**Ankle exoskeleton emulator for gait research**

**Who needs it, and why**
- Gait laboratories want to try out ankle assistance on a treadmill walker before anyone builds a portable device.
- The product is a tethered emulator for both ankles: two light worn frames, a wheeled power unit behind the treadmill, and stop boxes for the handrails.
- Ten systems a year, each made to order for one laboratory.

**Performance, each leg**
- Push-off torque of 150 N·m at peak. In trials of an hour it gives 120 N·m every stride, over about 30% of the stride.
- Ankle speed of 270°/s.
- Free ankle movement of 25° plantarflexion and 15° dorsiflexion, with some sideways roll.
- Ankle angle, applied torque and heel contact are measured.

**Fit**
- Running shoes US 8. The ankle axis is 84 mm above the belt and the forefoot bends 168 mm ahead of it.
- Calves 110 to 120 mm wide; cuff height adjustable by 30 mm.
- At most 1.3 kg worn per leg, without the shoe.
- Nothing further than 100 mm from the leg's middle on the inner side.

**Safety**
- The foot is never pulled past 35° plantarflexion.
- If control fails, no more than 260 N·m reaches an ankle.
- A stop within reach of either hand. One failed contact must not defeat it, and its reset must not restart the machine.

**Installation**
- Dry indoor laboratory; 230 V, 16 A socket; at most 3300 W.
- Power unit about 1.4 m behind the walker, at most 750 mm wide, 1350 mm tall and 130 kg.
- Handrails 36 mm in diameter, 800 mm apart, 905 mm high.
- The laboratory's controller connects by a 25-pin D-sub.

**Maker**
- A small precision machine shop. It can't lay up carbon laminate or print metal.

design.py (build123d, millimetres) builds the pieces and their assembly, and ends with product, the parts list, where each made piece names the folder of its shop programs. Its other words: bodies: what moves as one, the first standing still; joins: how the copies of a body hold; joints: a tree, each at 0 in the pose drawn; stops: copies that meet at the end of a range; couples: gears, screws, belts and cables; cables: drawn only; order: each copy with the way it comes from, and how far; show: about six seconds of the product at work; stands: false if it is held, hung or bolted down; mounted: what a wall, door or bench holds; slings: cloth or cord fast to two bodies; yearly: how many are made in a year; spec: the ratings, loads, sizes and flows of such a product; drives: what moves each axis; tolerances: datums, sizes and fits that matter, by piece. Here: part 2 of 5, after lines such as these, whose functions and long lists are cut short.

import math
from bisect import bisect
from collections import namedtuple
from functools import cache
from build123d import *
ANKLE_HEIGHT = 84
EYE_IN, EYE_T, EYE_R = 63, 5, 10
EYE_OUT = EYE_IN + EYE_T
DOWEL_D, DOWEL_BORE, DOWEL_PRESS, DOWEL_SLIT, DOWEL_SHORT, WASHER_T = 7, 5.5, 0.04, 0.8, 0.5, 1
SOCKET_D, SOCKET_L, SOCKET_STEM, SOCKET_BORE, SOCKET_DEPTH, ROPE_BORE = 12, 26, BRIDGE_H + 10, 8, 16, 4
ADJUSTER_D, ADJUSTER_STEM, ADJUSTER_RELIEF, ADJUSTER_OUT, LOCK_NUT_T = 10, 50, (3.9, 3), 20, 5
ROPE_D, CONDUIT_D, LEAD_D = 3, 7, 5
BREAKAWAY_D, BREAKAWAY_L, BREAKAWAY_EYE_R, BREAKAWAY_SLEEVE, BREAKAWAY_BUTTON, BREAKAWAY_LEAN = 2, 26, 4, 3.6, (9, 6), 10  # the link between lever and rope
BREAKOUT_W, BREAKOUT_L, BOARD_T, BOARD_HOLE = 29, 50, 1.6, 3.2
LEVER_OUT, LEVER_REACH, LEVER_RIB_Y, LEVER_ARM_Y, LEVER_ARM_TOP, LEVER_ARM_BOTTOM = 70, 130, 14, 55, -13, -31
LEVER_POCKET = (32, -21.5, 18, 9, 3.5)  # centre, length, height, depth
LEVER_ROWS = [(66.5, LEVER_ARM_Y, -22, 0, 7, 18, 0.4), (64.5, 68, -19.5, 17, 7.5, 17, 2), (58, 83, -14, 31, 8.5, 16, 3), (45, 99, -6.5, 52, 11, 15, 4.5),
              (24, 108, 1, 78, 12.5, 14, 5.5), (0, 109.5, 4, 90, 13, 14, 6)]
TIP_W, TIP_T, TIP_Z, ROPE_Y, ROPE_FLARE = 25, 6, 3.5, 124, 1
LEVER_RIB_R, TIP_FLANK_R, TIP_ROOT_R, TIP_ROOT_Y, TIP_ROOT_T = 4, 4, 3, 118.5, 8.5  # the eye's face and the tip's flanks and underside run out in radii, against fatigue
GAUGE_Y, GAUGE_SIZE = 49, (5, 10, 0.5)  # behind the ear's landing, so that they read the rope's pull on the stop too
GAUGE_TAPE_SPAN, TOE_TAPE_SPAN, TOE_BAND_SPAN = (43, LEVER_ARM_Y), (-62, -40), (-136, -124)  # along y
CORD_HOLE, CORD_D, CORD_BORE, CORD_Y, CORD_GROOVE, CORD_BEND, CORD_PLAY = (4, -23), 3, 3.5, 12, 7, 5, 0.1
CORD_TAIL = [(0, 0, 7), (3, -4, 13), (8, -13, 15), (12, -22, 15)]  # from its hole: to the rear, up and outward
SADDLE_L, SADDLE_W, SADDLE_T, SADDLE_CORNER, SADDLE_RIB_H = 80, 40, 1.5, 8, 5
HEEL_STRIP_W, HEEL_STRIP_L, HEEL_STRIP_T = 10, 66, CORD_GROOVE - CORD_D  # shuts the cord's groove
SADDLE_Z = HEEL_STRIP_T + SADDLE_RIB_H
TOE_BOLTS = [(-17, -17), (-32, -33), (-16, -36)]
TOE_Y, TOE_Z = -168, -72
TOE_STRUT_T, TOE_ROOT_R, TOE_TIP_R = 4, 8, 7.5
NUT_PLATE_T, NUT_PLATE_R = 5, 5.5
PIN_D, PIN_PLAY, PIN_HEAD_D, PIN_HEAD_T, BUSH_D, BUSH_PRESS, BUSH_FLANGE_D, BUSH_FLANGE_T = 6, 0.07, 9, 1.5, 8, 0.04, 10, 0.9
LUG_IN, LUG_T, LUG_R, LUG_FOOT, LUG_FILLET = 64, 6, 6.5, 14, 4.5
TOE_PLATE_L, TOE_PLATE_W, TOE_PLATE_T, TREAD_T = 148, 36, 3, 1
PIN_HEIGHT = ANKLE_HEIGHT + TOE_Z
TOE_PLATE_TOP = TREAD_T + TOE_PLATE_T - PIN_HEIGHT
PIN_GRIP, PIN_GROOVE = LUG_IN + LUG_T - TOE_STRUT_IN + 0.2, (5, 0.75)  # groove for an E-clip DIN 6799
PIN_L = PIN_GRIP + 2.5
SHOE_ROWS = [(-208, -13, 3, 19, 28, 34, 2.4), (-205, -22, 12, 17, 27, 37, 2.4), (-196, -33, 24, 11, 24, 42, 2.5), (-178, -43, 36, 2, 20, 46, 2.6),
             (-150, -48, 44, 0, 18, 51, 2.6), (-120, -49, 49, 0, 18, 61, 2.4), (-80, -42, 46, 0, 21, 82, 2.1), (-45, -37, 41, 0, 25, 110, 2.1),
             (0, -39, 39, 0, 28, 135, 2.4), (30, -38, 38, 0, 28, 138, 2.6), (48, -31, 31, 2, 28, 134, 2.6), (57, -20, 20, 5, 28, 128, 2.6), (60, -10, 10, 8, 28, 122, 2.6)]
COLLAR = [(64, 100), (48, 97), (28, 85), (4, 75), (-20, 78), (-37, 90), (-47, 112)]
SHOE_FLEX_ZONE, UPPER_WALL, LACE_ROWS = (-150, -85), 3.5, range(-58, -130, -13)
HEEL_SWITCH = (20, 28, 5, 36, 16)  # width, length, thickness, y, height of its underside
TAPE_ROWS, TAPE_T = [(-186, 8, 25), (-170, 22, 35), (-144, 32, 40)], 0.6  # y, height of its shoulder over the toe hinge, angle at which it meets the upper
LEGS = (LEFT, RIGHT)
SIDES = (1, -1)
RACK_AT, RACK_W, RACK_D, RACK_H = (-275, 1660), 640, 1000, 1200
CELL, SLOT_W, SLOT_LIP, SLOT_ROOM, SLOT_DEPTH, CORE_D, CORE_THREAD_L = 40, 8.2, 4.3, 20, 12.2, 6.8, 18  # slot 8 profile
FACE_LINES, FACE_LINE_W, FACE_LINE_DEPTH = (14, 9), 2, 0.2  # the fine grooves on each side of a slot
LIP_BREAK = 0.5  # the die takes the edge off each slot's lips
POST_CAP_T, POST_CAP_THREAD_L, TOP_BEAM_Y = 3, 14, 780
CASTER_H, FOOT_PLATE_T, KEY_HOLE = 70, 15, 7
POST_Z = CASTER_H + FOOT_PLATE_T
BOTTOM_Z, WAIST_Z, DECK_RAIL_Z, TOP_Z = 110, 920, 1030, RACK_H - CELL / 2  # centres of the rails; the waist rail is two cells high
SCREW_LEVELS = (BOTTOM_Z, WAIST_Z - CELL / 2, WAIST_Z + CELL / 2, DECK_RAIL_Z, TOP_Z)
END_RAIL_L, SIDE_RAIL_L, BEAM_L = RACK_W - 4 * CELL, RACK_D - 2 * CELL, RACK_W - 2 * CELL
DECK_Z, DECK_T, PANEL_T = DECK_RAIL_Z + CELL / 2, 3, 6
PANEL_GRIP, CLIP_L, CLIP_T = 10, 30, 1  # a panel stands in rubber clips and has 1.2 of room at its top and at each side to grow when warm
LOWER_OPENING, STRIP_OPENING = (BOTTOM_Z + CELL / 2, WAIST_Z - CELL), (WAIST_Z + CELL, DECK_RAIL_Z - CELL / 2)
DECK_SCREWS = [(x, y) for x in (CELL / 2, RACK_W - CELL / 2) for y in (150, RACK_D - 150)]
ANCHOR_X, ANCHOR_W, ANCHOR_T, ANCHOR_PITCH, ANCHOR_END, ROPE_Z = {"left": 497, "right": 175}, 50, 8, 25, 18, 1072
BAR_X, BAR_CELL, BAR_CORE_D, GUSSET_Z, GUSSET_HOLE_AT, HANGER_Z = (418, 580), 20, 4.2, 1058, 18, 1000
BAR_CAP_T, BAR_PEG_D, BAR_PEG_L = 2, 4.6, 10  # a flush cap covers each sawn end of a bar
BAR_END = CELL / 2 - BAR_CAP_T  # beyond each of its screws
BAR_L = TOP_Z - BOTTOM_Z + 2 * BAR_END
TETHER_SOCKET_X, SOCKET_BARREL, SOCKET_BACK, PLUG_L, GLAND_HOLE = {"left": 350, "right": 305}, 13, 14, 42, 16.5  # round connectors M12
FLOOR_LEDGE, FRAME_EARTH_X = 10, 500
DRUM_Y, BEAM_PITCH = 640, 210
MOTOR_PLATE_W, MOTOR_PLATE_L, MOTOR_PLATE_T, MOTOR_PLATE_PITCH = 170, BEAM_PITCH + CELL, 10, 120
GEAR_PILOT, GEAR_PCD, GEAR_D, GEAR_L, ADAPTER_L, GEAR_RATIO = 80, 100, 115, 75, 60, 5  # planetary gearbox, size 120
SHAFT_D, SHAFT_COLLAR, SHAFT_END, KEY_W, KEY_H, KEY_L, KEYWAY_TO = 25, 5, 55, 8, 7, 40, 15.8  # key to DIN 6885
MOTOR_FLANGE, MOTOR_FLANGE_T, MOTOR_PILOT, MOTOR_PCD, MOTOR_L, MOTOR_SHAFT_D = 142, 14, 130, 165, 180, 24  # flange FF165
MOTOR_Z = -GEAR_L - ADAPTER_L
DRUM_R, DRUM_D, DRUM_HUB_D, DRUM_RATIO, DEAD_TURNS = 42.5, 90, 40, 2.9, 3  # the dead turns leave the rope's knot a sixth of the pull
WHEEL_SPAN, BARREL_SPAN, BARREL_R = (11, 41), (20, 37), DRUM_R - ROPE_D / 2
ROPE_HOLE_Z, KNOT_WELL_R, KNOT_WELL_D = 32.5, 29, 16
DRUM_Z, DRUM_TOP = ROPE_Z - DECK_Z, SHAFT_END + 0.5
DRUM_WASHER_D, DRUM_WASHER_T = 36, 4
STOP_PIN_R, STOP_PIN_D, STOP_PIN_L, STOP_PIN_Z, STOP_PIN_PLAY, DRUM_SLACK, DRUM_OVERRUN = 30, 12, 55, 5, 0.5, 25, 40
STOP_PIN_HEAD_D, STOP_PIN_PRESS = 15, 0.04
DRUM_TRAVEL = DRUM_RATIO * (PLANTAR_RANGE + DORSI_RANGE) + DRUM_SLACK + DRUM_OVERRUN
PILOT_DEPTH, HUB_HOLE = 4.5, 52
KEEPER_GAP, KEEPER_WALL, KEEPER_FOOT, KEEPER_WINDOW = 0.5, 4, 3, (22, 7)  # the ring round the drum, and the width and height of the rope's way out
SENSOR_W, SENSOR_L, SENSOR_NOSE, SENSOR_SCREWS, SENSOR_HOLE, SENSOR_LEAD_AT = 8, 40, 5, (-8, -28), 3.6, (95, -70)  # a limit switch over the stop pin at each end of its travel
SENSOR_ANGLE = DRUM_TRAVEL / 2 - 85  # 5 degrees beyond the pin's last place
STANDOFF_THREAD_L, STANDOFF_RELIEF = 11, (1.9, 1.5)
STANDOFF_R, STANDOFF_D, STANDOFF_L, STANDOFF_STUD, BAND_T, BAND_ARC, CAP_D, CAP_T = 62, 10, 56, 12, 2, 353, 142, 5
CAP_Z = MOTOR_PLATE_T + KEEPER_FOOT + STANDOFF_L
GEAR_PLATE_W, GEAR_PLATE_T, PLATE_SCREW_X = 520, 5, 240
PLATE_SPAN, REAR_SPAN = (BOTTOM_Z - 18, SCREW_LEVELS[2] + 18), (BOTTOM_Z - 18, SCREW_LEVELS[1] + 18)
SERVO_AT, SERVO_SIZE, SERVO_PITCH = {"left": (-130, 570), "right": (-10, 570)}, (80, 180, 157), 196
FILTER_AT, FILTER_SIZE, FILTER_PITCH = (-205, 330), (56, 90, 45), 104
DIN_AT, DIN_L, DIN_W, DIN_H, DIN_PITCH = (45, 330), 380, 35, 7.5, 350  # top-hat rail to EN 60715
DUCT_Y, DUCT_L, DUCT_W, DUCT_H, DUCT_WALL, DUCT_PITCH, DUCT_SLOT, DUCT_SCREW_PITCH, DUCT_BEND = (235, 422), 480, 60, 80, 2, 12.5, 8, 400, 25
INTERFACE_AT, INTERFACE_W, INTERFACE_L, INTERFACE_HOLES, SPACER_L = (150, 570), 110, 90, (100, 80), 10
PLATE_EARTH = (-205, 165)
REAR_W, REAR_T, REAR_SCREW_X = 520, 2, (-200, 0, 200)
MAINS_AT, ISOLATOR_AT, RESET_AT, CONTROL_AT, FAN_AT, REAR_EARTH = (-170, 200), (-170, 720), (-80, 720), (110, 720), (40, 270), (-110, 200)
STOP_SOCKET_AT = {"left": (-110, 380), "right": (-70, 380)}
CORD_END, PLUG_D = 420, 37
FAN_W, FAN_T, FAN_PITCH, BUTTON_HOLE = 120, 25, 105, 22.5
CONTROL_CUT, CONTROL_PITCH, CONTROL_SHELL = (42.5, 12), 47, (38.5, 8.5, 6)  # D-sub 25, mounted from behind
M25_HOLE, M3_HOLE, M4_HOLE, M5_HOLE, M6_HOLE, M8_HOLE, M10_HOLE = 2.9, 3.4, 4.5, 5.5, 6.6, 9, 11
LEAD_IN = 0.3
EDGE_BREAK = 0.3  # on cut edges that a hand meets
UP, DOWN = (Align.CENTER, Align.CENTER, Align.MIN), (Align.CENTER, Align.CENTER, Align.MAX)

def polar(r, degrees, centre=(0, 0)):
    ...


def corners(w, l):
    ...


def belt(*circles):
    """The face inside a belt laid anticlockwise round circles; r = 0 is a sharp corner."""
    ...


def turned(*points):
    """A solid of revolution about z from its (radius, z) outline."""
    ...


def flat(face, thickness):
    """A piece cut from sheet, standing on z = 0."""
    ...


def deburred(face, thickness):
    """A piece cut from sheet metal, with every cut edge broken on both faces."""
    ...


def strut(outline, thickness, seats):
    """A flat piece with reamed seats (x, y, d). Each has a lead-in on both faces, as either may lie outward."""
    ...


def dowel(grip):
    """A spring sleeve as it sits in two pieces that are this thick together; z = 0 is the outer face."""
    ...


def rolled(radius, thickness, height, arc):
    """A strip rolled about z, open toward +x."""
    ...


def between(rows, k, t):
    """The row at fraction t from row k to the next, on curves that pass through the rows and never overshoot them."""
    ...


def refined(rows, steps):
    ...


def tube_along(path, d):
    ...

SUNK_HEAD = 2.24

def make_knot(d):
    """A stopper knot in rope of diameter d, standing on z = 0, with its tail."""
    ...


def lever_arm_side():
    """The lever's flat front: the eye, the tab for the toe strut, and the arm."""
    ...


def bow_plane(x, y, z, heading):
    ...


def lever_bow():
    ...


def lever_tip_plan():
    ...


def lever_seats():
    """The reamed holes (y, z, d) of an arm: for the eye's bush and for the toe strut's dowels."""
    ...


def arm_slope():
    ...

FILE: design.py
@cache
def make_heel_lever():
    with BuildPart() as arm:
        extrude(Plane.YZ.offset(EYE_IN) * lever_arm_side(), LEVER_OUT - EYE_IN)
        with BuildSketch(), Locations((EYE_OUT, LEVER_RIB_Y + LEVER_RIB_R)):
            RectangleRounded(10, 100, LEVER_RIB_R, align=(Align.MIN, Align.MAX))
        extrude(amount=50, both=True, mode=Mode.SUBTRACT)
        for y, z, d in lever_seats():
            with Locations(flank(1, EYE_OUT, y, z)):
                CounterSinkHole(d / 2, d / 2 + LEAD_IN, 10, 90)
        with Locations(flank(1, EYE_IN, *CORD_HOLE, inward=True)):  # flared where the cord bends
            CounterSinkHole(CORD_BORE / 2, CORD_BORE / 2 + ROPE_FLARE, 10, 90)
    with BuildPart() as part:
        add(lever_bow())
        add([arm.part, arm.part.mirror(Plane.YZ)])
        for side in SIDES:
            y, z, length, height, depth = LEVER_POCKET  # the bow behind it stays plain, against fatigue
            with BuildSketch(Plane(flank(side, LEVER_OUT, y, z))):
                SlotOverall(length, height)
            extrude(amount=-depth, mode=Mode.SUBTRACT)
        extrude(Plane.XY.offset(TIP_Z + TIP_T) * lever_tip_plan(), -TIP_ROOT_T)
        fillet([edge for edge in part.edges(Select.LAST).filter_by(GeomType.BSPLINE) if math.isclose(abs(edge.center().X), TIP_W / 2, abs_tol=0.01)], TIP_FLANK_R)
        with BuildSketch(Plane.YZ), Locations((TIP_ROOT_Y - TIP_ROOT_R, TIP_Z)):
            RectangleRounded(30, 10, TIP_ROOT_R, align=(Align.MIN, Align.MAX))
        extrude(amount=TIP_W, both=True, mode=Mode.SUBTRACT)
        with Locations((0, ROPE_Y, TIP_Z + TIP_T)):
            CounterSinkHole(ROPE_BORE / 2, ROPE_BORE / 2 + ROPE_FLARE, counter_sink_angle=90)
    return part.part


def make_gauge():
    """A foil gauge under its protective coat."""
    return flat(Face(Wire.make_rect(*GAUGE_SIZE[:2])), GAUGE_SIZE[2])


def make_gauge_tape():
    """Black tape round an arm, over its two gauges and their leads; x = 0 is the arm's middle."""
    with BuildPart() as part:
        for off, mode in ((TAPE_T, Mode.ADD), (0, Mode.SUBTRACT)):
            for y in GAUGE_TAPE_SPAN:
                low, high = LEVER_ARM_BOTTOM - 1.8, LEVER_ARM_TOP + (y - LEVER_ARM_Y) * math.tan(math.radians(arm_slope())) + 1.8
                with BuildSketch(Plane.XZ.offset(-y)), Locations((0, (low + high) / 2)):
                    RectangleRounded(LEVER_OUT - EYE_IN + 2 * off, high - low + 2 * off, 1.2 + off)
            loft(ruled=True, mode=mode)
    return part.part


def make_bow_tape(first, last):
    """Blue tape round the bow from row to row, over the lead that joins the gauges of the two arms."""
    rows = [between(LEVER_ROWS, int(at), at % 1) for at in (first, (first + last) / 2, last)]
    with BuildPart() as part:
        for off, mode in ((TAPE_T, Mode.ADD), (0, Mode.SUBTRACT)):
            for x, y, z, heading, width, height, corner in rows:
                with BuildSketch(bow_plane(-x, y, z, 180 - heading)), Locations((0, 0.9)):
                    RectangleRounded(width + 2 * off, height + 2 + 2 * off, corner + off)
            loft(mode=mode)
    return part.part


def breakaway_eye():
    """The middle of the link's eye, from the underside of the lever's tip."""
    return Pos(0, 0, TIP_T) * Rot(BREAKAWAY_LEAN, 0, 0) * Pos(0, 0, BREAKAWAY_L)


def make_breakaway_link():
    """Spliced, with no knot in its loaded length: a button under the lever's tip, a chafe sleeve through the hole, and an eye for the rope."""
    (across, high), sleeve = BREAKAWAY_BUTTON, BREAKAWAY_SLEEVE / 2
    with BuildPart() as part:
        Cylinder(across / 2, high, align=DOWN)
        fillet(part.edges().filter_by(GeomType.CIRCLE), high / 4)
        Cylinder(sleeve, TIP_T + 2, align=UP)
        with Locations(breakaway_eye()):
            Torus(BREAKAWAY_EYE_R, 0.6 * BREAKAWAY_D, rotation=(90, 0, 0))
            with Locations((0, 0, -BREAKAWAY_EYE_R)):
                Cylinder(BREAKAWAY_D / 2, BREAKAWAY_L - BREAKAWAY_EYE_R, align=DOWN)
    return part.part


def make_rope_knot():
    """The drive rope's end, hitched through the link's eye; z = 0 is the middle of its bight."""
    with BuildPart() as part:
        Torus(ROPE_D, ROPE_D / 2, rotation=(0, 90, 0))
        with Locations((0, 0, ROPE_D)):
            add(make_knot(ROPE_D))
    return part.part


def toe_strut_outline():
    return belt((*TOE_BOLTS[0], TOE_ROOT_R), (TOE_Y, TOE_Z, TOE_TIP_R), (*TOE_BOLTS[2], TOE_ROOT_R))


def toe_strut_seats():
    return [(TOE_Y, TOE_Z, BUSH_D), *((*bolt, DOWEL_D) for bolt in TOE_BOLTS)]


def make_toe_strut():
    return strut(toe_strut_outline(), TOE_STRUT_T, toe_strut_seats())


def make_toe_dowel():
    return dowel(EYE_T + TOE_STRUT_T)


def make_toe_band(front, back):
    """Tape round a toe strut."""
    with BuildPart() as part:
        with BuildSketch(Plane.XY.offset(-TAPE_T)):
            offset(toe_strut_outline(), TAPE_T)
            with Locations(((front + back) / 2, TOE_Z)):
                Rectangle(back - front, 200, mode=Mode.INTERSECT)
        extrude(amount=TOE_STRUT_T + 2 * TAPE_T)
        extrude(toe_strut_outline(), TOE_STRUT_T, dir=(0, 0, 1), mode=Mode.SUBTRACT)
    return part.part


def nut_plate_outline():
    return belt(*((*bolt, NUT_PLATE_R) for bolt in TOE_BOLTS))


def make_nut_plate():
    with BuildPart() as part:
        extrude(nut_plate_outline(), NUT_PLATE_T)
        with Locations(*TOE_BOLTS):
            Hole(5 / 2)
    return part.part


def make_toe_bush():
    r, bore = (BUSH_D + BUSH_PRESS) / 2, PIN_D / 2
    return turned((bore, -TOE_STRUT_T), (r - 0.3, -TOE_STRUT_T), (r, 0.5 - TOE_STRUT_T), (r, 0), (BUSH_FLANGE_D / 2, 0), (BUSH_FLANGE_D / 2, BUSH_FLANGE_T), (bore, BUSH_FLANGE_T))


def make_toe_pin():
    r, head, end, core, far = (PIN_D - PIN_PLAY) / 2, PIN_HEAD_D / 2, -PIN_L, PIN_GROOVE[0] / 2, -PIN_GRIP - PIN_GROOVE[1]
    return turned((0, end), (r - 0.4, end), (r, end + 0.4), (r, far), (core, far), (core, -PIN_GRIP), (r, -PIN_GRIP), (r, 0), (head, 0),
                  (head, PIN_HEAD_T - 0.4), (head - 0.4, PIN_HEAD_T), (0, PIN_HEAD_T))


def toe_plate_plan():
    with BuildSketch() as sketch:
        RectangleRounded(TOE_PLATE_L, TOE_PLATE_W, 3)
    return sketch.sketch


def lug_side():
    root = TOE_PLATE_TOP + LUG_FILLET
    return belt((TOE_PLATE_W / 2 - 3, TOE_PLATE_TOP - 1, 0), (TOE_PLATE_W / 2 - 3, TOE_PLATE_TOP, 0), (LUG_FOOT, root, -LUG_FILLET), (0, 0, LUG_R), (-LUG_FOOT, root, -LUG_FILLET),
                (3 - TOE_PLATE_W / 2, TOE_PLATE_TOP, 0), (3 - TOE_PLATE_W / 2, TOE_PLATE_TOP - 1, 0))


def make_toe_plate():
    """Lies across the sole, with a lug at each end; the origin is on the toe hinge."""
    with BuildPart() as part:
        extrude(Plane.YZ.offset(LUG_IN) * lug_side(), LUG_T)
        mirror(about=Plane.YZ)
        extrude(Plane.XY.offset(TOE_PLATE_TOP) * toe_plate_plan(), -TOE_PLATE_T)
        with Locations(*both(LUG_IN + LUG_T)):
            CounterSinkHole(PIN_D / 2, PIN_D / 2 + LEAD_IN, 2 * LUG_T, 90)
    return part.part


def make_tread():
    return flat(toe_plate_plan(), TREAD_T)


def make_heel_cord():
    """Knotted outside each arm of the lever, and led under the heel in the saddle's groove."""
    (y, z), low = CORD_HOLE, CORD_GROOVE - CORD_D / 2 - ANKLE_HEIGHT
    with BuildPart() as part:
        with BuildLine() as path:
            half = [(EYE_OUT + 1, y, z), (EYE_IN - 6, y, z), (SADDLE_L / 2, CORD_Y, low)]
            FilletPolyline(*half, *((-x, y, z) for x, y, z in reversed(half)), radius=CORD_BEND)
        add(tube_along(path.wire(), CORD_D))
        with Locations(*(flank(side, EYE_OUT, y, z) for side in SIDES)):
            add(make_knot(CORD_D))
        for side in SIDES:  # the tails hang down and end in a bead
            tail = Edge.make_spline([Vector(side * (EYE_OUT + out), y + back, z + up) for back, up, out in CORD_TAIL])
            add(tube_along(tail, CORD_D))
            with Locations(tail @ 1):
                Sphere(0.8 * CORD_D)
    return part.part


def saddle_plan():
    with BuildSketch() as sketch:
        RectangleRounded(SADDLE_L, SADDLE_W, SADDLE_CORNER)
    return sketch.sketch


def saddle_groove():
    """The cord's axis, along the rib and up round both its ends."""
    end, low = SADDLE_L / 2 + CORD_D / 2, CORD_D / 2 - SADDLE_RIB_H
    with BuildLine(Plane.XZ) as path:
        FilletPolyline((end, SADDLE_T + 1), (end, low), (-end, low), (-end, SADDLE_T + 1), radius=CORD_BEND)
    return path.wire()


def make_heel_saddle():
    """A plate that slides into a slit of the sole, on a rib whose groove takes the cord; z = 0 is the plate's underside."""
    path = saddle_groove()
    with BuildPart() as part:
        extrude(saddle_plan(), SADDLE_T)
        Box(SADDLE_L, HEEL_STRIP_W, SADDLE_RIB_H, align=DOWN)
        with BuildSketch(Plane.XY.offset(SADDLE_T + 1)), Locations(((SADDLE_L - CORD_PLAY) / 2, 0)):
            SlotOverall(3 * CORD_D, CORD_D + CORD_PLAY, align=(Align.MIN, Align.CENTER))
        sweep(path=path, mode=Mode.SUBTRACT)
    return part.part


def heel_strip_outline():
    with BuildSketch() as sketch:
        RectangleRounded(HEEL_STRIP_L, HEEL_STRIP_W, 1)
    return sketch.sketch


def make_heel_strip():
    """Bonded into the sole under the saddle, so that the cord can't drop out when it is slack."""
    return flat(heel_strip_outline(), HEEL_STRIP_T)


# ---------------------------------------------------------------- shoe, in the foot's frame


def shoe_plane(leg, y):
    """The shoe's section at y, heights from the floor. The forefoot stays on the toe plate while the heel is raised."""
    f = min(max((SHOE_FLEX_ZONE[1] - y) / (SHOE_FLEX_ZONE[1] - SHOE_FLEX_ZONE[0]), 0), 1)
    bend = Pos(0, TOE_Y, TOE_Z) * Rot(-leg.heel * f * f * (3 - 2 * f), 0, 0) * Pos(0, -TOE_Y, -TOE_Z)
    return Plane(bend * Pos(0, y, -ANKLE_HEIGHT) * Rot(90, 0, 0))


def shoe_row(y):
    rows = refined(SHOE_ROWS, 40)
    return rows[min(bisect([row[0] for row in rows], y), len(rows) - 1)]


def upper_point(leg, row, degrees, inset=0):
    """A point of the upper's arch: 0 and 180 degrees on the sole, 90 on the crown."""
    _, inner, outer, _, sole, top, full = row
    c, s = polar(1, degrees)
    return (leg.side * (inner + outer) / 2 + ((outer - inner) / 2 - 1.5 - inset) * math.copysign(abs(c) ** (2 / full), c),
            sole - 2 + max(inset, 0) + (top - sole + 2 - inset - max(inset, 0)) * abs(s) ** (2 / full))


@cache
def last(leg, inset):
    """The upper as a solid, or the room inside it."""
    rows = refined(SHOE_ROWS, 2)
    ends = rows[0][0] + max(inset, 0.5), rows[-1][0] - max(inset, 0.5)
    rows = [shoe_row(ends[0]), *(row for row in rows if ends[0] + 1.5 < row[0] < ends[1] - 1.5), shoe_row(ends[1])]
    with BuildPart() as part:
        for row in rows:
            with BuildSketch(shoe_plane(leg, row[0])):
                with BuildLine():
                    arch = Spline(*(upper_point(leg, row, a, inset) for a in (0, 12, 30, 50, 70, 90, 110, 130, 150, 168, 180)))
                    Line(arch @ 1, arch @ 0)
                make_face()
        loft()
    return part.part


def make_sole(leg):
    width, length, thickness, switch_y, switch_z = HEEL_SWITCH
    with BuildPart() as part:
        for y, inner, outer, under, top, *_ in refined(SHOE_ROWS, 2):
            with BuildSketch(shoe_plane(leg, y)), Locations((leg.side * (inner + outer) / 2, (under + top) / 2)):
                RectangleRounded(outer - inner + 2, top - under, 0.2 * (top - under))
        loft()
        add(last(leg, 0), mode=Mode.SUBTRACT)
        with Locations(Pos(0, TOE_Y, TOE_Z) * Rot(-leg.heel, 0, 0) * Pos(0, 0, TOE_PLATE_TOP)):  # bed for the toe plate
            Box(TOE_PLATE_L, TOE_PLATE_W + 0.4, 10, align=DOWN, mode=Mode.SUBTRACT)
        with BuildSketch(Plane.YZ), Locations((CORD_Y, SADDLE_Z - ANKLE_HEIGHT)):  # slit for the saddle's plate, and bed for its rib and the strip under it
            Rectangle(SADDLE_W + 0.2, SADDLE_T, align=(Align.CENTER, Align.MIN))
            Rectangle(HEEL_STRIP_W + 0.2, 2 * SADDLE_Z, align=(Align.CENTER, Align.MAX))
        extrude(amount=60, both=True, mode=Mode.SUBTRACT)
        with Locations((0, switch_y - length / 2, switch_z - ANKLE_HEIGHT)):  # slit for the heel switch
            Box(width, 60, thickness, align=(Align.CENTER, Align.MIN, Align.MIN), mode=Mode.SUBTRACT)
    return part.part

def make_upper(leg):
    with BuildPart() as part:
        add(last(leg, 0))
        add(last(leg, UPPER_WALL), mode=Mode.SUBTRACT)
        with BuildSketch(Plane(flank(1, 0, 0, -ANKLE_HEIGHT))):  # the collar
            with BuildLine():
                Spline(*COLLAR)
                Polyline(COLLAR[-1], (COLLAR[-1][0], 160), (COLLAR[0][0], 160), COLLAR[0])
            make_face()
        extrude(amount=60, both=True, mode=Mode.SUBTRACT)
        for height, y, width in ((84, -60, 22), (100, -46, 23), (114, -40, 21), (121, -38, 13)):  # the tongue
            with BuildSketch(Plane.XY.offset(height - ANKLE_HEIGHT)), Locations((2 * leg.side, y)):
                SlotArc(Edge.make_three_point_arc((-width, 0.3 * width), (0, -2), (width, 0.3 * width)), 7)
        loft()
        for k, y in enumerate(LACE_ROWS):  # the laces
            spots = [(y + (-1) ** k * (a - 90) / 8, a) for a in (60, 90, 120)]
            add(tube_along(Edge.make_three_point_arc(*(shoe_plane(leg, y).from_local_coords(upper_point(leg, shoe_row(y), a, -1 if a == 90 else 0.5)) for y, a in spots)), 4))
        knot = shoe_plane(leg, LACE_ROWS[0]).from_local_coords(upper_point(leg, shoe_row(LACE_ROWS[0]), 90, -3))
        with Locations(*(Pos(knot) * Rot(30, 0, 0) * Rot(0, side * 20, 0) * Pos(side * 10, 0) for side in SIDES)):  # their bow
            Torus(9, 1.7)
    return part.part


def make_toe_tape(leg):
    """Duct tape from one end of the toe plate over the toe cap to the other."""
    with BuildPart() as part:
        for y, shoulder, meets in TAPE_ROWS:
            shoulder += max(y - TOE_Y, 0) * math.tan(math.radians(leg.heel))
            with BuildSketch(shoe_plane(leg, y)):
                with BuildLine():
                    feet = []
                    for off in (0, TAPE_T):
                        edge = TOE_PLATE_L / 2 + off
                        crown = [upper_point(leg, shoe_row(y), a, -0.6 - off) for a in (meets, 50, 70, 90, 110, 130, 180 - meets)]
                        Polyline((edge, TREAD_T), (edge, shoulder - 3 + off), (edge - 4, shoulder + off), crown[0])
                        Spline(*crown)
                        Polyline(crown[-1], (4 - edge, shoulder + off), (-edge, shoulder - 3 + off), (-edge, TREAD_T))
                        feet.append(((edge, TREAD_T), (-edge, TREAD_T)))
                    for across in zip(*feet):
                        Line(*across)
                make_face()
        loft()
    return part.part


def make_heel_switch():
    width, length, thickness, *_ = HEEL_SWITCH
    with BuildPart() as part:
        Box(width, length, thickness, align=UP)
        fillet(part.edges().filter_by(Axis.Z), 3)
    return part.part


# ---------------------------------------------------------------- places on a leg


def toe_frame(leg):
    return Pos(*leg.toe_at, PIN_HEIGHT + polar(TOE_PLATE_L / 2, leg.roll)[1]) * Rot(0, 0, leg.side * leg.toe_out) * Rot(0, -leg.side * leg.roll, 0)


def foot_frame(leg):
    return toe_frame(leg) * Rot(leg.heel, 0, 0) * Pos(0, -TOE_Y, -TOE_Z)


def shank_frame(leg):
    return foot_frame(leg) * Rot(leg.lean - leg.heel, 0, 0)


def flank(side, x, y=0, z=0, inward=False):
    """A place on one side of a leg, x from its middle, with z pointing outward (or inward) and y up."""
    way = -side if inward else side
    return Plane((side * x, y, z), x_dir=(0, way, 0), z_dir=(way, 0, 0)).location


def upright(side, x, thickness):
    """The place of a flat piece that stands on one side of a leg, from x outward."""
    return flank(1, x if side > 0 else -x - thickness)


# ---------------------------------------------------------------- rack


def cores(cells):
    return [(k - (cells - 1) / 2) * CELL for k in range(cells)]


def slotted_outline(length, width, pitch, slot, corner):
    """Corners of a slotted profile, anticlockwise. slot: half of it, as (across, deep), from the face inward."""
    points = []
    for turn, (along, out) in enumerate([(length, width), (width, length)] * 2):
        side = [(corner - along / 2, 0)]
        for k in range(round(along / pitch)):
            middle = (k + 0.5) * pitch - along / 2
            side += [(middle - u, d) for u, d in slot] + [(middle + u, d) for u, d in reversed(slot)]
        side.append((along / 2 - corner, 0))
        c, s = (round(v) for v in polar(1, 90 * turn))
        points += [(u * c - (d - out / 2) * s, u * s + (d - out / 2) * c) for u, d in side]
    return points


def slot_mouth(width):
    return [(width / 2 + LIP_BREAK, 0), (width / 2, LIP_BREAK)]


def profile_section(cells):
    """Outline, hollows and core holes (x, y, d) of the 40 series profile."""
    lines = [point for at in FACE_LINES for point in ((at + FACE_LINE_W / 2, 0), (at, FACE_LINE_DEPTH), (at - FACE_LINE_W / 2, 0))]
    slot = [*lines, *slot_mouth(SLOT_W), (SLOT_W / 2, SLOT_LIP), (SLOT_ROOM / 2, SLOT_LIP), (SLOT_ROOM / 2, 8), (5.8, SLOT_DEPTH)]
    hollows = [[(x + dx, y + dy) for dx, dy in ((-3, -3), (3, -3), (3, 3), (-3, 3))] for x, y in corners(cells * CELL - 10, CELL - 10)]
    if cells == 2:
        half = [(8, -18), (8, -11), (12.2, -6.5), (12.2, 6.5), (8, 11), (8, 18)]
        hollows.append(half + [(-x, -y) for x, y in half])
    return slotted_outline(cells * CELL, CELL, CELL, slot, 1.5), hollows, [(x, 0, CORE_D) for x in cores(cells)]


def bar_section():
    return slotted_outline(BAR_CELL, BAR_CELL, BAR_CELL, [*slot_mouth(6), (3, 1.8), (5.5, 1.8), (5.5, 3.4), (2.9, 6)], 1), [], [(0, 0, BAR_CORE_D)]


def profile(section, length):
    outline, hollows, holes = section
    with BuildPart() as part:
        with BuildSketch():
            Polygon(*outline, align=None)
            for hollow in hollows:
                Polygon(*hollow, align=None, mode=Mode.SUBTRACT)
            for x, y, d in holes:
                with Locations((x, y)):
                    Circle(d / 2, mode=Mode.SUBTRACT)
        extrude(amount=length)
    return part.part


def rail(cells, length):
    """Each core is tapped M8 at both ends for a screw whose head slides in the post's slot. The sawn edges that lie open beside the post's corners are broken."""
    with BuildPart() as part:
        Box(cells * CELL, CELL, length, align=UP)
        chamfer(part.edges().filter_by(Axis.X), EDGE_BREAK)
        add(profile(profile_section(cells), length), mode=Mode.INTERSECT)
        with Locations(*((x, 0, z) for x in cores(cells) for z in (0, length - CORE_THREAD_L))):
            Cylinder(8 / 2, CORE_THREAD_L, align=UP, mode=Mode.SUBTRACT)
    return part.part


def make_end_rail():
    return rail(1, END_RAIL_L)


def make_end_waist_rail():
    return rail(2, END_RAIL_L)


def make_side_rail():
    return rail(1, SIDE_RAIL_L)


def make_side_waist_rail():
    return rail(2, SIDE_RAIL_L)


def make_cross_beam():
    return profile(profile_section(1), BEAM_L)


def make_post():
    """Drilled both ways at each rail for the key that tightens the rail's screw, which also sets the rail's height; the outer cell is at -x."""
    length = RACK_H - POST_Z
    with BuildPart() as part:
        add(profile(profile_section(2), length))
        with Locations(*((x, 0) for x in cores(2))):
            Cylinder(8 / 2, CORE_THREAD_L, align=UP, mode=Mode.SUBTRACT)
            with Locations((0, 0, length)):
                Cylinder(8 / 2, POST_CAP_THREAD_L, align=DOWN, mode=Mode.SUBTRACT)
        with Locations(*((-CELL / 2, 0, z - POST_Z) for z in SCREW_LEVELS)), Locations(Rot(90, 0, 0), Rot(0, 90, 0)):
            Cylinder(KEY_HOLE / 2, 4 * CELL, mode=Mode.SUBTRACT)
        with Locations(Plane.XZ), Locations((CELL / 2, TOP_Z - POST_Z)):
            Hole(KEY_HOLE / 2)
    return part.part


def make_tether_bar():
    with BuildPart() as part:
        add(profile(bar_section(), BAR_L))
        with Locations(Plane.XZ), Locations((0, BAR_END), (0, BAR_L - BAR_END)):
            Hole(M6_HOLE / 2)
    return part.part


def make_bar_cap():
    """Its peg is pushed into the bar's core."""
    with BuildPart() as part:
        Box(BAR_CELL, BAR_CELL, BAR_CAP_T, align=UP)
        chamfer(part.edges().filter_by(Axis.Z), 1)
        Cylinder(BAR_PEG_D / 2, BAR_PEG_L, align=DOWN)
        chamfer(part.edges().sort_by(Axis.Z)[0], 1)
    return part.part


def make_slot_nut(d):
    """A roll-in nut under the lips of a slot 8 whose face is z = 0 and which runs along x; its spring ball holds it where it is put."""
    with BuildPart() as part:
        with BuildSketch(Plane.YZ.offset(-8)), Locations((0, -SLOT_LIP)):
            half = [(3.9, 1), (3.9, 0), (6.9, 0), (6.9, -2), (5.6, -4.8), (3.4, -6.4)]
            Polygon(*half, *((-y, z) for y, z in reversed(half)), align=None)
        extrude(amount=22)
        with Locations((9.5, 0, 2.5 - SLOT_DEPTH)):
            Sphere(2.5)
        Hole(d / 2)
    return part.part


def make_bar_nut():
    with BuildPart() as part:
        with BuildSketch(Plane.YZ.offset(-5)), Locations((0, -1.8)):
            Polygon((5, 0), (-5, 0), (-5, -1.6), (-3.4, -3.2), (3.4, -3.2), (5, -1.6), align=None)
        extrude(amount=10)
        Hole(5 / 2)
    return part.part


def make_bracket(leg, width, thickness, hole, hole_at):
    """A cast corner bracket: one leg on z = 0 toward +x, the other on x = 0."""
    with BuildPart() as part:
        with BuildSketch(Plane.XZ):
            Polygon((0, 0), (leg, 0), (leg, thickness), (thickness, leg), (0, leg), align=None)
        extrude(amount=width / 2, both=True)
        with Locations((thickness, 0, thickness)):
            Box(leg, 0.8 * width, leg, align=(Align.MIN, Align.CENTER, Align.MIN), mode=Mode.SUBTRACT)
        with Locations(Pos(hole_at, 0, 0), Pos(0, 0, hole_at) * Rot(0, 90, 0)):
            Hole(hole / 2)
    return part.part


def make_post_cap():
    with BuildPart() as part:
        Box(2 * CELL, CELL, POST_CAP_T, align=UP)
        chamfer(part.edges().filter_by(Axis.Z), 1.5)
        with Locations(*((x, 0) for x in cores(2))):
            Hole(M8_HOLE / 2)
    return part.part


def foot_plate_outline():
    with BuildSketch() as sketch:
        RectangleRounded(2 * CELL, CELL, 2)
    return sketch.sketch


def make_foot_plate():
    """z = 0 lies on the post's end"""
    with BuildPart() as part:
        extrude(foot_plate_outline(), FOOT_PLATE_T)
        Hole(12 / 2)
        with Locations(*((x, 0, FOOT_PLATE_T) for x in cores(2))):
            CounterSinkHole(M8_HOLE / 2, SUNK_HEAD * 8 / 2, counter_sink_angle=90)
    return part.part


def make_caster():
    """A levelling caster, standing on its pad with the wheel lifted."""
    with BuildPart() as part:
        add(turned((0, 0), (22, 0), (22, 8), (8, 13), (8, 22), (20, 22), (20, 30), (16, 30), (16, 52), (28, 58), (28, CASTER_H), (6, CASTER_H), (6, POST_Z - 1), (0, POST_Z - 1)))
        with BuildSketch(Plane.XZ):
            add(belt((42, 26, 10), (18, 55, 5), (8, 38, 5)))
        extrude(amount=17, both=True)
        with Locations((46, 0, 26)):
            Cylinder(22, 24, rotation=(90, 0, 0))
    return part.part


def panel_edges(opening):
    return opening[0] - SLOT_DEPTH + CLIP_T, opening[1] + PANEL_GRIP


def panel_outline(span, opening, holes=()):
    """A panel that stands in the slots round an opening; y = 0 is the floor."""
    low, high = panel_edges(opening)
    with BuildSketch() as sketch:
        with Locations((0, low)):
            RectangleRounded(span + 2 * PANEL_GRIP, high - low, 2, align=(Align.CENTER, Align.MIN))
        for x in holes:
            with Locations((x - RACK_W / 2, sum(opening) / 2)):
                Circle(GLAND_HOLE / 2, mode=Mode.SUBTRACT)
    return sketch.sketch


def make_front_panel():
    return flat(panel_outline(END_RAIL_L, LOWER_OPENING), PANEL_T)


def make_side_panel():
    return flat(panel_outline(SIDE_RAIL_L, LOWER_OPENING), PANEL_T)


def make_front_strip():
    return flat(panel_outline(END_RAIL_L, STRIP_OPENING, TETHER_SOCKET_X.values()), PANEL_T)


def make_rear_strip():
    return flat(panel_outline(END_RAIL_L, STRIP_OPENING), PANEL_T)


def make_side_strip():
    return flat(panel_outline(SIDE_RAIL_L, STRIP_OPENING), PANEL_T)


def make_panel_clip():
    """Grips a panel's edge, which is z = 0, and is squeezed between the slot's lips."""
    with BuildPart() as part:
        with Locations((0, 0, CLIP_T)):
            Box(CLIP_L, SLOT_W + 0.2, PANEL_GRIP, align=DOWN)
        Box(CLIP_L, PANEL_T - 0.2, PANEL_GRIP, align=DOWN, mode=Mode.SUBTRACT)
    return part.part


def make_round_socket():
    """A keyed socket M12 with its lead, put through a panel from behind; z = 0 is the panel's inner face."""
    with BuildPart() as part:
        with BuildSketch():
            RegularPolygon(19 / 2, 6, major_radius=False)
        extrude(amount=-3)
        add(turned((0, -SOCKET_BACK), (7, -SOCKET_BACK), (7, 0), (8, 0), (8, SOCKET_BARREL), (6, SOCKET_BARREL), (6, SOCKET_BARREL - 8), (0, SOCKET_BARREL - 8)))
    return part.part


def make_round_plug():
    """A keyed plug M12, moulded on its cable; z = 0 is the socket's mouth."""
    return turned((0, -7), (6, -7), (6, 0), (7.5, 0), (7.5, 10), (6, 10), (6, 12), (7, 12), (7, 24), (5.5, 27), (4.5, PLUG_L), (0, PLUG_L))


def rope_x(leg):
    return ANCHOR_X[leg.name] + ANCHOR_PITCH / 2


def drum_x(leg):
    return rope_x(leg) - leg.side * DRUM_R


def sensor_lead_hole(leg):
    return drum_x(leg) + leg.side * SENSOR_LEAD_AT[0], DRUM_Y + SENSOR_LEAD_AT[1]


def deck_outline():
    with BuildSketch() as sketch:
        Rectangle(RACK_W, RACK_D, align=Align.MIN)
        with Locations((RACK_W / 2, RACK_D / 2)), Locations(*corners(RACK_W, RACK_D)):
            Rectangle(4 * CELL + 1, 2 * CELL + 1, mode=Mode.SUBTRACT)
        with Locations(*((drum_x(leg), DRUM_Y) for leg in LEGS)):
            RectangleRounded(MOTOR_PLATE_W + 2, MOTOR_PLATE_L + 2, 5, mode=Mode.SUBTRACT)
        with Locations(*DECK_SCREWS, *(sensor_lead_hole(leg) for leg in LEGS)):
            Circle(M8_HOLE / 2, mode=Mode.SUBTRACT)
    return sketch.sketch


def make_deck():
    return flat(deck_outline(), DECK_T)


def floor_outline():
    """Lies on the bottom rails, so that nothing live is reached from below; notched for the posts, and for the mounting plate's foot, which it holds"""
    with BuildSketch() as sketch:
        with Locations((RACK_W / 2, RACK_D / 2)):
            Rectangle(END_RAIL_L + 2 * CELL + 2 * FLOOR_LEDGE, SIDE_RAIL_L + 2 * FLOOR_LEDGE)
            with Locations(*corners(RACK_W, RACK_D)):
                Rectangle(4 * CELL + 1, 2 * CELL + 1, mode=Mode.SUBTRACT)
        with Locations((RACK_W, RACK_D / 2)):
            Rectangle(2 * (CELL + GEAR_PLATE_T) + 1, GEAR_PLATE_W + 1, mode=Mode.SUBTRACT)
    return sketch.sketch


def make_floor():
    return flat(floor_outline(), PANEL_T)


def anchor_screws():
    return [(x * ANCHOR_PITCH / 2, z) for z in (DECK_RAIL_Z, TOP_Z) for x in SIDES]


def anchor_plate_outline():
    with BuildSketch() as sketch:
        with Locations((0, DECK_RAIL_Z - ANCHOR_END)):
            RectangleRounded(ANCHOR_W, TOP_Z - DECK_RAIL_Z + 2 * ANCHOR_END, 2, align=(Align.CENTER, Align.MIN))
        with Locations(*anchor_screws()):
            Circle(M8_HOLE / 2, mode=Mode.SUBTRACT)
    return sketch.sketch


def make_anchor_plate():
    """Takes the conduit's thrust at the rack; y = 0 is the floor."""
    with BuildPart() as part:
        extrude(anchor_plate_outline(), ANCHOR_T)
        with Locations(*((x * ANCHOR_PITCH / 2, ROPE_Z) for x in SIDES)):
            Hole(ADJUSTER_D / 2)
    return part.part


# ---------------------------------------------------------------- actuator, z = 0 on the gearbox's flange


def four(radius, first=45):
    return [polar(radius, first + 90 * k) for k in range(4)]


def motor_plate_outline():
    """The window's round ends stop the drum's pin; it lies evenly about y, so that one plate serves both hands."""
    half = DRUM_TRAVEL / 2 - math.degrees(STOP_PIN_PLAY / STOP_PIN_R)
    with BuildSketch() as sketch:
        RectangleRounded(MOTOR_PLATE_W, MOTOR_PLATE_L, 5)
        Circle(HUB_HOLE / 2, mode=Mode.SUBTRACT)
        SlotArc(Edge.make_three_point_arc(*(polar(STOP_PIN_R, 270 + way * half) for way in (-1, 0, 1))), STOP_PIN_D + 2 * STOP_PIN_PLAY, mode=Mode.SUBTRACT)
    return sketch.sketch


def make_motor_plate():
    with BuildPart() as part:
        extrude(motor_plate_outline(), MOTOR_PLATE_T)
        Cylinder(GEAR_PILOT / 2, PILOT_DEPTH, align=UP, mode=Mode.SUBTRACT)
        chamfer(part.faces().sort_by(Axis.Z)[0].inner_wires()[0].edges(), LEAD_IN)
        with Locations(*corners(MOTOR_PLATE_PITCH, BEAM_PITCH)):
            Hole(M8_HOLE / 2)
        with Locations(*four(STANDOFF_R, 0)):
            Hole(5 / 2)
        with Locations((0, 0, MOTOR_PLATE_T)), Locations(*four(GEAR_PCD / 2)):
            CounterSinkHole(M10_HOLE / 2, SUNK_HEAD * 10 / 2, counter_sink_angle=90)
    return part.part


HUB_SCREW = Pos(19, -8, MOTOR_Z + 25) * Rot(90, 0, 0)


def make_gearbox():
    pilot, body, spigot = (GEAR_PILOT - 0.03) / 2, GEAR_D / 2, MOTOR_PILOT / 2
    with BuildPart() as part:
        add(turned((0, 4), (pilot - 0.5, 4), (pilot, 3.5), (pilot, 0), (body - 1, 0), (body, -1), (body, -GEAR_L), (0, -GEAR_L)))
        with BuildSketch(Plane.XY.offset(MOTOR_Z)):
            RectangleRounded(MOTOR_FLANGE, MOTOR_FLANGE, 8)
        extrude(amount=ADAPTER_L)
        add(turned((0, 4), (18, 4), (18, -30), (46, -30), (46, -68), (13, -68), (13, -78), (30, -78), (30, MOTOR_Z + 4), (spigot, MOTOR_Z + 4), (spigot, MOTOR_Z), (0, MOTOR_Z)), mode=Mode.SUBTRACT)
        with Locations(*four(GEAR_PCD / 2)):
            Hole(10 / 2, 18)
        with Locations((0, 0, MOTOR_Z)), Locations(*four(MOTOR_PCD / 2)):
            Hole(10 / 2, 20)
        with Locations(HUB_SCREW):  # the way to the hub's screw
            Cylinder(6, MOTOR_FLANGE, align=UP, mode=Mode.SUBTRACT)
    return part.part


def make_gearbox_input():
    """The clamping hub and the sun's shaft."""
    bore = MOTOR_SHAFT_D / 2
    with BuildPart() as part:
        add(turned((bore, MOTOR_Z + 10), (29, MOTOR_Z + 10), (29, -80), (12.5, -80), (12.5, -66), (9, -66), (9, -41), (0, -41), (0, MOTOR_Z + 52), (bore, MOTOR_Z + 52)))
        with Locations((0, 0, MOTOR_Z)):
            Box(30, 2, 45, align=(Align.MIN, Align.CENTER, Align.MIN), mode=Mode.SUBTRACT)
        with Locations(HUB_SCREW):
            Cylinder(5.5, 20, align=UP, mode=Mode.SUBTRACT)
            Hole(M6_HOLE / 2, 8)
            Hole(6 / 2)
    return part.part


def key_outline():
    with BuildSketch(Plane.YZ.offset(SHAFT_D / 2 - 4)) as sketch, Locations((0, (SHAFT_COLLAR + SHAFT_END) / 2)):
        SlotOverall(KEY_L, KEY_W, rotation=90)
    return sketch.sketch


def make_gearbox_output():
    """The planet carrier and its shaft."""
    r = (SHAFT_D - 0.02) / 2
    with BuildPart() as part:
        add(turned((0, -40), (9.5, -40), (9.5, -64), (45, -64), (45, -30.5), (17.5, -30.5), (17.5, SHAFT_COLLAR), (r, SHAFT_COLLAR), (r, SHAFT_END - 1), (r - 1, SHAFT_END),
                   (5, SHAFT_END), (5, SHAFT_END - 22), (0, SHAFT_END - 22)))
        extrude(key_outline(), KEY_H, mode=Mode.SUBTRACT)
    return part.part


def make_key():
    with BuildPart() as part:
        extrude(key_outline(), KEY_H)
    return part.part


def make_motor():
    """z = 0 is its flange."""
    with BuildPart() as part:
        with BuildSketch():
            RectangleRounded(MOTOR_FLANGE, MOTOR_FLANGE, 8)
        extrude(amount=-MOTOR_FLANGE_T)
        with BuildSketch() as body:
            Rectangle(120, 120)
            chamfer(body.vertices(), 22)
        extrude(amount=35 - MOTOR_L)
        Cylinder(52, MOTOR_L, align=DOWN)  # the encoder's cover
        Cylinder((MOTOR_PILOT - 0.03) / 2, 3.5, align=UP)
        for y in (-22, 22):  # power and feedback plugs
            with Locations((68, y, -100)):
                Box(28, 26, 26)
                Cylinder(12, 50, align=DOWN)
        add(turned((0, 4), (15.5, 4), (15.5, -24), (33, -24), (33, -126), (10.5, -126), (10.5, -166), (0, -166)), mode=Mode.SUBTRACT)
        with Locations(*four(MOTOR_PCD / 2)):
            Hole(M10_HOLE / 2)
    return part.part


def make_motor_rotor():
    r = MOTOR_SHAFT_D / 2
    return turned((0, 50), (r - 1, 50), (r, 49), (r, 0), (15, 0), (15, -24.5), (32.5, -24.5), (32.5, -125.5), (10, -125.5), (10, -165), (0, -165))


def drum_outline():
    """(radius, z) of hub, flanges and barrel."""
    bore, hub, rim, (low, high), (first, last) = SHAFT_D / 2, DRUM_HUB_D / 2, DRUM_D / 2, WHEEL_SPAN, BARREL_SPAN
    return [(bore + 0.5, SHAFT_COLLAR), (hub - 1, SHAFT_COLLAR), (hub, SHAFT_COLLAR + 1), (hub, low), (rim - 1, low), (rim, low + 1), (rim, first), (BARREL_R, first), (BARREL_R, last),
            (rim, last), (rim, high - 1), (rim - 1, high), (hub, high), (hub, DRUM_TOP - 1), (hub - 1, DRUM_TOP), (bore, DRUM_TOP), (bore, SHAFT_COLLAR + 0.5)]


def make_drum():
    """After its dead turns the rope enters the barrel by a flared hole and ends in a knot in the well; the stop pin stands opposite."""
    with BuildPart() as part:
        add(turned(*drum_outline()))
        Box(KEYWAY_TO, KEY_W, DRUM_TOP, align=(Align.MIN, Align.CENTER, Align.MIN), mode=Mode.SUBTRACT)
        with Locations((KNOT_WELL_R, 0)):
            Hole(KNOT_WELL_D / 2)
        with Locations(Pos(BARREL_R, 0, ROPE_HOLE_Z) * Rot(0, 90, 0)):
            CounterSinkHole(ROPE_BORE / 2, ROPE_BORE / 2 + ROPE_FLARE, BARREL_R - KNOT_WELL_R, 90)
        with Locations((-STOP_PIN_R, 0, WHEEL_SPAN[1])):
            CounterSinkHole(STOP_PIN_D / 2, STOP_PIN_D / 2 + LEAD_IN, counter_sink_angle=90)
    return part.part


def stop_pin_outline():
    """(radius, z) from its tip to the top of its head."""
    r, head, shoulder = (STOP_PIN_D + STOP_PIN_PRESS) / 2, STOP_PIN_HEAD_D / 2, WHEEL_SPAN[1] - STOP_PIN_Z
    return [(r - LEAD_IN, 0), (r, 1), (r, shoulder), (head - LEAD_IN, shoulder), (head, shoulder + LEAD_IN), (head, STOP_PIN_L - LEAD_IN), (head - LEAD_IN, STOP_PIN_L)]


def make_stop_pin():
    """Pressed into the drum until its head, which is the limit switch's target, seats on the top face."""
    return turned((0, 0), *stop_pin_outline(), (0, STOP_PIN_L))


def make_rope_keeper():
    """A ring close round the drum's flanges, so that slack rope can only leave by the window at +x; its two sets of holes turn that to either hand."""
    bore, foot, top = DRUM_D / 2 + KEEPER_GAP, STANDOFF_R + STANDOFF_D / 2 - 0.3, WHEEL_SPAN[1] - MOTOR_PLATE_T
    with BuildPart() as part:
        add(turned((bore + 0.5, 0), (foot, 0), (foot, KEEPER_FOOT), (bore + KEEPER_WALL, KEEPER_FOOT), (bore + KEEPER_WALL, top), (bore, top), (bore, 0.5)))
        with BuildSketch(Plane.YZ), Locations((0, DRUM_Z - MOTOR_PLATE_T)):
            SlotOverall(KEEPER_WINDOW[0] + ROPE_D, KEEPER_WINDOW[1])
        extrude(amount=foot, mode=Mode.SUBTRACT)
        with PolarLocations(STANDOFF_R, 8, 22.5):
            Hole(M5_HOLE / 2)
    return part.part


def make_limit_switch():
    """Hangs under the guard's cap and looks down on the stop pin; the origin is over its sensing spot."""
    with BuildPart() as part:
        with Locations((0, SENSOR_NOSE - SENSOR_L / 2)):
            Box(SENSOR_W, SENSOR_L, SENSOR_W, align=DOWN)
        with Locations(*((0, y) for y in SENSOR_SCREWS)):
            Hole(3 / 2)
    return part.part


def make_drum_washer():
    r = DRUM_WASHER_D / 2
    return turned((M10_HOLE / 2, 0), (r, 0), (r, DRUM_WASHER_T - 1), (r - 1, DRUM_WASHER_T), (M10_HOLE / 2, DRUM_WASHER_T))


def make_guard_post():
    """An M5 stud below, an M5 hole above."""
    r, (core, relief) = STANDOFF_D / 2, STANDOFF_RELIEF
    return turned((0, -STANDOFF_STUD), (2, -STANDOFF_STUD), (2.5, 0.5 - STANDOFF_STUD), (2.5, -relief), (core, -relief), (core, 0), (r, 0), (r, STANDOFF_L - 0.5), (r - 0.5, STANDOFF_L),
                  (2.5, STANDOFF_L), (2.5, STANDOFF_L - STANDOFF_THREAD_L), (0, STANDOFF_L - STANDOFF_THREAD_L))


def make_guard_band():
    return rolled(STANDOFF_R + STANDOFF_D / 2, BAND_T, CAP_Z - MOTOR_PLATE_T, BAND_ARC)


def sensor_spot(side):
    x, y = polar(STOP_PIN_R, SENSOR_ANGLE)
    return side * x, y


def guard_cap_outline():
    with BuildSketch() as sketch:
        Circle(CAP_D / 2)
        with Locations(*four(STANDOFF_R, 0)):
            Circle(M5_HOLE / 2, mode=Mode.SUBTRACT)
        with Locations(*(sensor_spot(side) for side in SIDES)), Locations(*((0, y) for y in SENSOR_SCREWS)):
            Circle(SENSOR_HOLE / 2, mode=Mode.SUBTRACT)
    return sketch.sketch


def make_guard_cap():
    return flat(guard_cap_outline(), CAP_T)


# ---------------------------------------------------------------- switchgear


def pair(at, dx, dy):
    return [(at[0] + s * dx / 2, at[1] + s * dy / 2) for s in SIDES]


def plate_screws():
    """All four in the waist rail, where a driver reaches them; the plate's foot stands between the bottom rail and the floor."""
    return [(x * PLATE_SCREW_X, y) for y in SCREW_LEVELS[1:3] for x in SIDES]


def rear_screws():
    return [(x, y) for y in SCREW_LEVELS[:2] for x in REAR_SCREW_X]


def duct_screws():
    return [at for y in DUCT_Y for at in pair((0, y), DUCT_SCREW_PITCH, 0)]


def gear_screws():
    """M4 holes in the mounting plate."""
    return [*pair(SERVO_AT["left"], 0, SERVO_PITCH), *pair(SERVO_AT["right"], 0, SERVO_PITCH), *pair(FILTER_AT, 0, FILTER_PITCH)]


def interface_screws():
    return [(INTERFACE_AT[0] + x, INTERFACE_AT[1] + y) for x, y in corners(*INTERFACE_HOLES)]


def mounting_plate_outline():
    with BuildSketch() as sketch:
        with Locations((0, PLATE_SPAN[0])):
            RectangleRounded(GEAR_PLATE_W, PLATE_SPAN[1] - PLATE_SPAN[0], 5, align=(Align.CENTER, Align.MIN))
        with Locations(*plate_screws()):
            Circle(M8_HOLE / 2, mode=Mode.SUBTRACT)
    return sketch.sketch


def make_mounting_plate():
    with BuildPart() as part:
        add(deburred(mounting_plate_outline(), GEAR_PLATE_T))
        with Locations(*gear_screws(), *duct_screws(), *pair(DIN_AT, DIN_PITCH, 0), PLATE_EARTH):
            Hole(4 / 2)
        with Locations(*interface_screws()):
            Hole(3 / 2)
    return part.part


def flanged_case(size, pitch):
    """A case on a back plate 3 thick, with a screw hole above and below it."""
    with BuildPart() as part:
        Box(*size, align=UP)
        fillet(part.edges().filter_by(Axis.Y).group_by(Axis.Z)[-1], 3)
        Box(size[0], pitch + 14, 3, align=UP)
        with Locations(*pair((0, 0), 0, pitch)):
            Hole(M4_HOLE / 2)
    return part.part


def make_servo_drive():
    width, height, depth = SERVO_SIZE
    with BuildPart() as part:
        add(flanged_case(SERVO_SIZE, SERVO_PITCH))
        with Locations((0, 0, 32)), GridLocations(9, 0, 8, 1):  # cooling fins
            Box(5, height, 40, mode=Mode.SUBTRACT)
        with Locations((-18, 0, depth)), GridLocations(0, 55, 1, 3):  # terminal plugs
            Box(14, 45, 12, align=UP)
    return part.part


def make_mains_filter():
    return flanged_case(FILTER_SIZE, FILTER_PITCH)


def make_din_rail():
    with BuildPart() as part:
        with BuildSketch(Plane.YZ):
            half = [(13.5, 0), (13.5, DIN_H - 1), (DIN_W / 2, DIN_H - 1), (DIN_W / 2, DIN_H), (12.5, DIN_H), (12.5, 1)]
            Polygon(*half, *((-y, z) for y, z in reversed(half)), align=None)
        extrude(amount=DIN_L / 2, both=True)
        with Locations(*pair((0, 0), DIN_PITCH, 0)):
            Hole(M4_HOLE / 2)
    return part.part


def make_wiring_duct():
    """Open between the turned-in tips of its fingers."""
    with BuildPart() as part:
        Box(DUCT_L, DUCT_W, DUCT_H, align=UP)
        with Locations((0, 0, DUCT_WALL)):
            Box(DUCT_L, DUCT_W - 2 * DUCT_WALL, DUCT_H - 2 * DUCT_WALL, align=UP, mode=Mode.SUBTRACT)
            Box(DUCT_L, DUCT_W - 16, DUCT_H, align=UP, mode=Mode.SUBTRACT)
        with Locations((0, 0, 10)), GridLocations(DUCT_PITCH, 0, int(DUCT_L / DUCT_PITCH) - 1, 1):
            Box(DUCT_SLOT, DUCT_W, DUCT_H, align=UP, mode=Mode.SUBTRACT)
        with Locations(*pair((0, 0), DUCT_SCREW_PITCH, 0)):
            Hole(M4_HOLE / 2)
    return part.part


def make_din_case(width, height, depth):
    """A device that clips on the top-hat rail; z = 0 is the mounting plate."""
    with BuildPart() as part:
        with BuildSketch(Plane.YZ):
            half = [(DIN_W / 2, DIN_H), (DIN_W / 2, DIN_H - 1), (DIN_W / 2 - 0.6, DIN_H - 1), (DIN_W / 2 + 1, 3), (height / 2, 3), (height / 2, 0.75 * depth),
                    (22.5, 0.75 * depth), (22.5, depth)]
            Polygon(*half, *((-y, z) for y, z in reversed(half)), align=None)
        extrude(amount=width / 2, both=True)
    return part.part


def make_interface_board():
    with BuildPart() as part:
        Box(INTERFACE_W, INTERFACE_L, BOARD_T, align=UP)
        with Locations(*corners(*INTERFACE_HOLES)):
            Hole(BOARD_HOLE / 2)
    return part.part


def make_board_spacer():
    with BuildPart() as part:
        with BuildSketch():
            RegularPolygon(5.5 / 2, 6, major_radius=False)
        extrude(amount=SPACER_L)
        Cylinder(3 / 2, GEAR_PLATE_T, align=DOWN)
        with Locations((0, 0, SPACER_L)):
            Hole(3 / 2, 7)
    return part.part


def make_ring_lug(hole, thickness):
    with BuildPart() as part:
        extrude(belt((0, 0, hole / 2 + 2.5), (hole / 2 + 10, 0, 2.5)), thickness)
        Hole(hole / 2)
    return part.part


def make_mains_plug():
    """CEE 7/7; its cord enters at z = 0."""
    r = PLUG_D / 2
    with BuildPart() as part:
        add(turned((0, 0), (6.5, 0), (8, 20), (r, 38), (r, 60), (0, 60)))
        with Locations((0, 0, 60)), GridLocations(19, 0, 2, 1):
            Cylinder(2.4, 19, align=UP)
    return part.part

def rear_panel_outline():
    with BuildSketch() as sketch:
        with Locations((0, REAR_SPAN[0])):
            RectangleRounded(REAR_W, REAR_SPAN[1] - REAR_SPAN[0], 5, align=(Align.CENTER, Align.MIN))
        for places, d in ((rear_screws(), M8_HOLE), ([MAINS_AT, *STOP_SOCKET_AT.values()], GLAND_HOLE), ([ISOLATOR_AT, RESET_AT], BUTTON_HOLE), ([REAR_EARTH], M4_HOLE)):
            with Locations(*places):
                Circle(d / 2, mode=Mode.SUBTRACT)
        with Locations(CONTROL_AT):
            RectangleRounded(*CONTROL_CUT, 3, mode=Mode.SUBTRACT)
            SlotCenterToCenter(CONTROL_PITCH, M3_HOLE, mode=Mode.SUBTRACT)
        with Locations(FAN_AT):
            with Locations(*corners(FAN_PITCH, FAN_PITCH)):
                Circle(M4_HOLE / 2, mode=Mode.SUBTRACT)
            for y in range(-50, 51, 10):  # the fan's grille
                with Locations((0, y)):
                    SlotOverall(2 * round(math.sqrt(56 ** 2 - y ** 2)), 6, mode=Mode.SUBTRACT)
        with Locations((0, 820)), GridLocations(130, 12, 3, 5):  # the air's way out
            SlotOverall(110, 6, mode=Mode.SUBTRACT)
    return sketch.sketch


def make_rear_panel():
    return deburred(rear_panel_outline(), REAR_T)


def make_fan():
    with BuildPart() as part:
        with BuildSketch():
            RectangleRounded(FAN_W, FAN_W, 6)
            Circle(FAN_W / 2 - 2, mode=Mode.SUBTRACT)
            with Locations(*corners(FAN_PITCH, FAN_PITCH)):
                Circle(M4_HOLE / 2, mode=Mode.SUBTRACT)
        extrude(amount=FAN_T)
        Cylinder(20, FAN_T, align=UP)
        with PolarLocations(38, 4, 45):
            Box(44, 5, 3, align=UP)
        with Locations((0, 0, 14)), PolarLocations(37, 7):
            Box(38, 26, 1.2, rotation=(35, 0, 0))
    return part.part


def make_gland(d, across_flats, height, cable):
    with BuildPart() as part:
        with BuildSketch():
            RegularPolygon(across_flats / 2, 6, major_radius=False)
        extrude(amount=3.5)
        add(turned((0, -8), (d / 2, -8), (d / 2, 5.5), (0.55 * across_flats, 5.5), (0.55 * across_flats, height - 5), (d / 2, height), (0, height)))
        Hole(cable / 2)
    return part.part


def make_panel_switch(knob, depth):
    """A switch for a hole of 22, put in from the front: z = 0 is the panel's face."""
    with BuildPart() as part:
        add(turned((0, -depth), (9.5, -depth), (9.5, -14), (11, -14), (11, 0), (knob / 2, 0), (knob / 2, 5), (0.4 * knob, 7), (0.4 * knob, 12), (0, 12)))
        if knob > 40:
            Box(9, 0.75 * knob, 28, align=UP)
    return part.part


def make_control_socket():
    """A D-sub of 25 pins behind the panel; z = 0 is the panel's inner face."""
    width, height, shell = CONTROL_SHELL
    with BuildPart() as part:
        Box(CONTROL_PITCH + 7, CONTROL_CUT[1] + 1, 5, align=DOWN)
        with BuildSketch(Plane.XY.offset(-12)) as face:
            Trapezoid(width + 1, height, 80)
            fillet(face.vertices(), 2.5)
        extrude(amount=12 + shell)
        with Locations(*pair((0, 0), CONTROL_PITCH, 0)):
            Hole(3 / 2)
    return part.part


def make_jack_post():
    """Holds the D-sub to the panel and takes the plug's thumbscrew; it ends level with the shell."""
    height = CONTROL_SHELL[2] - REAR_T
    with BuildPart() as part:
        with BuildSketch():
            RegularPolygon(5 / 2, 6, major_radius=False)
        extrude(amount=height)
        Cylinder(3 / 2, REAR_T + 5, align=DOWN)
        with Locations((0, 0, height)):
            Hole(3 / 2, height - 0.8)
    return part.part
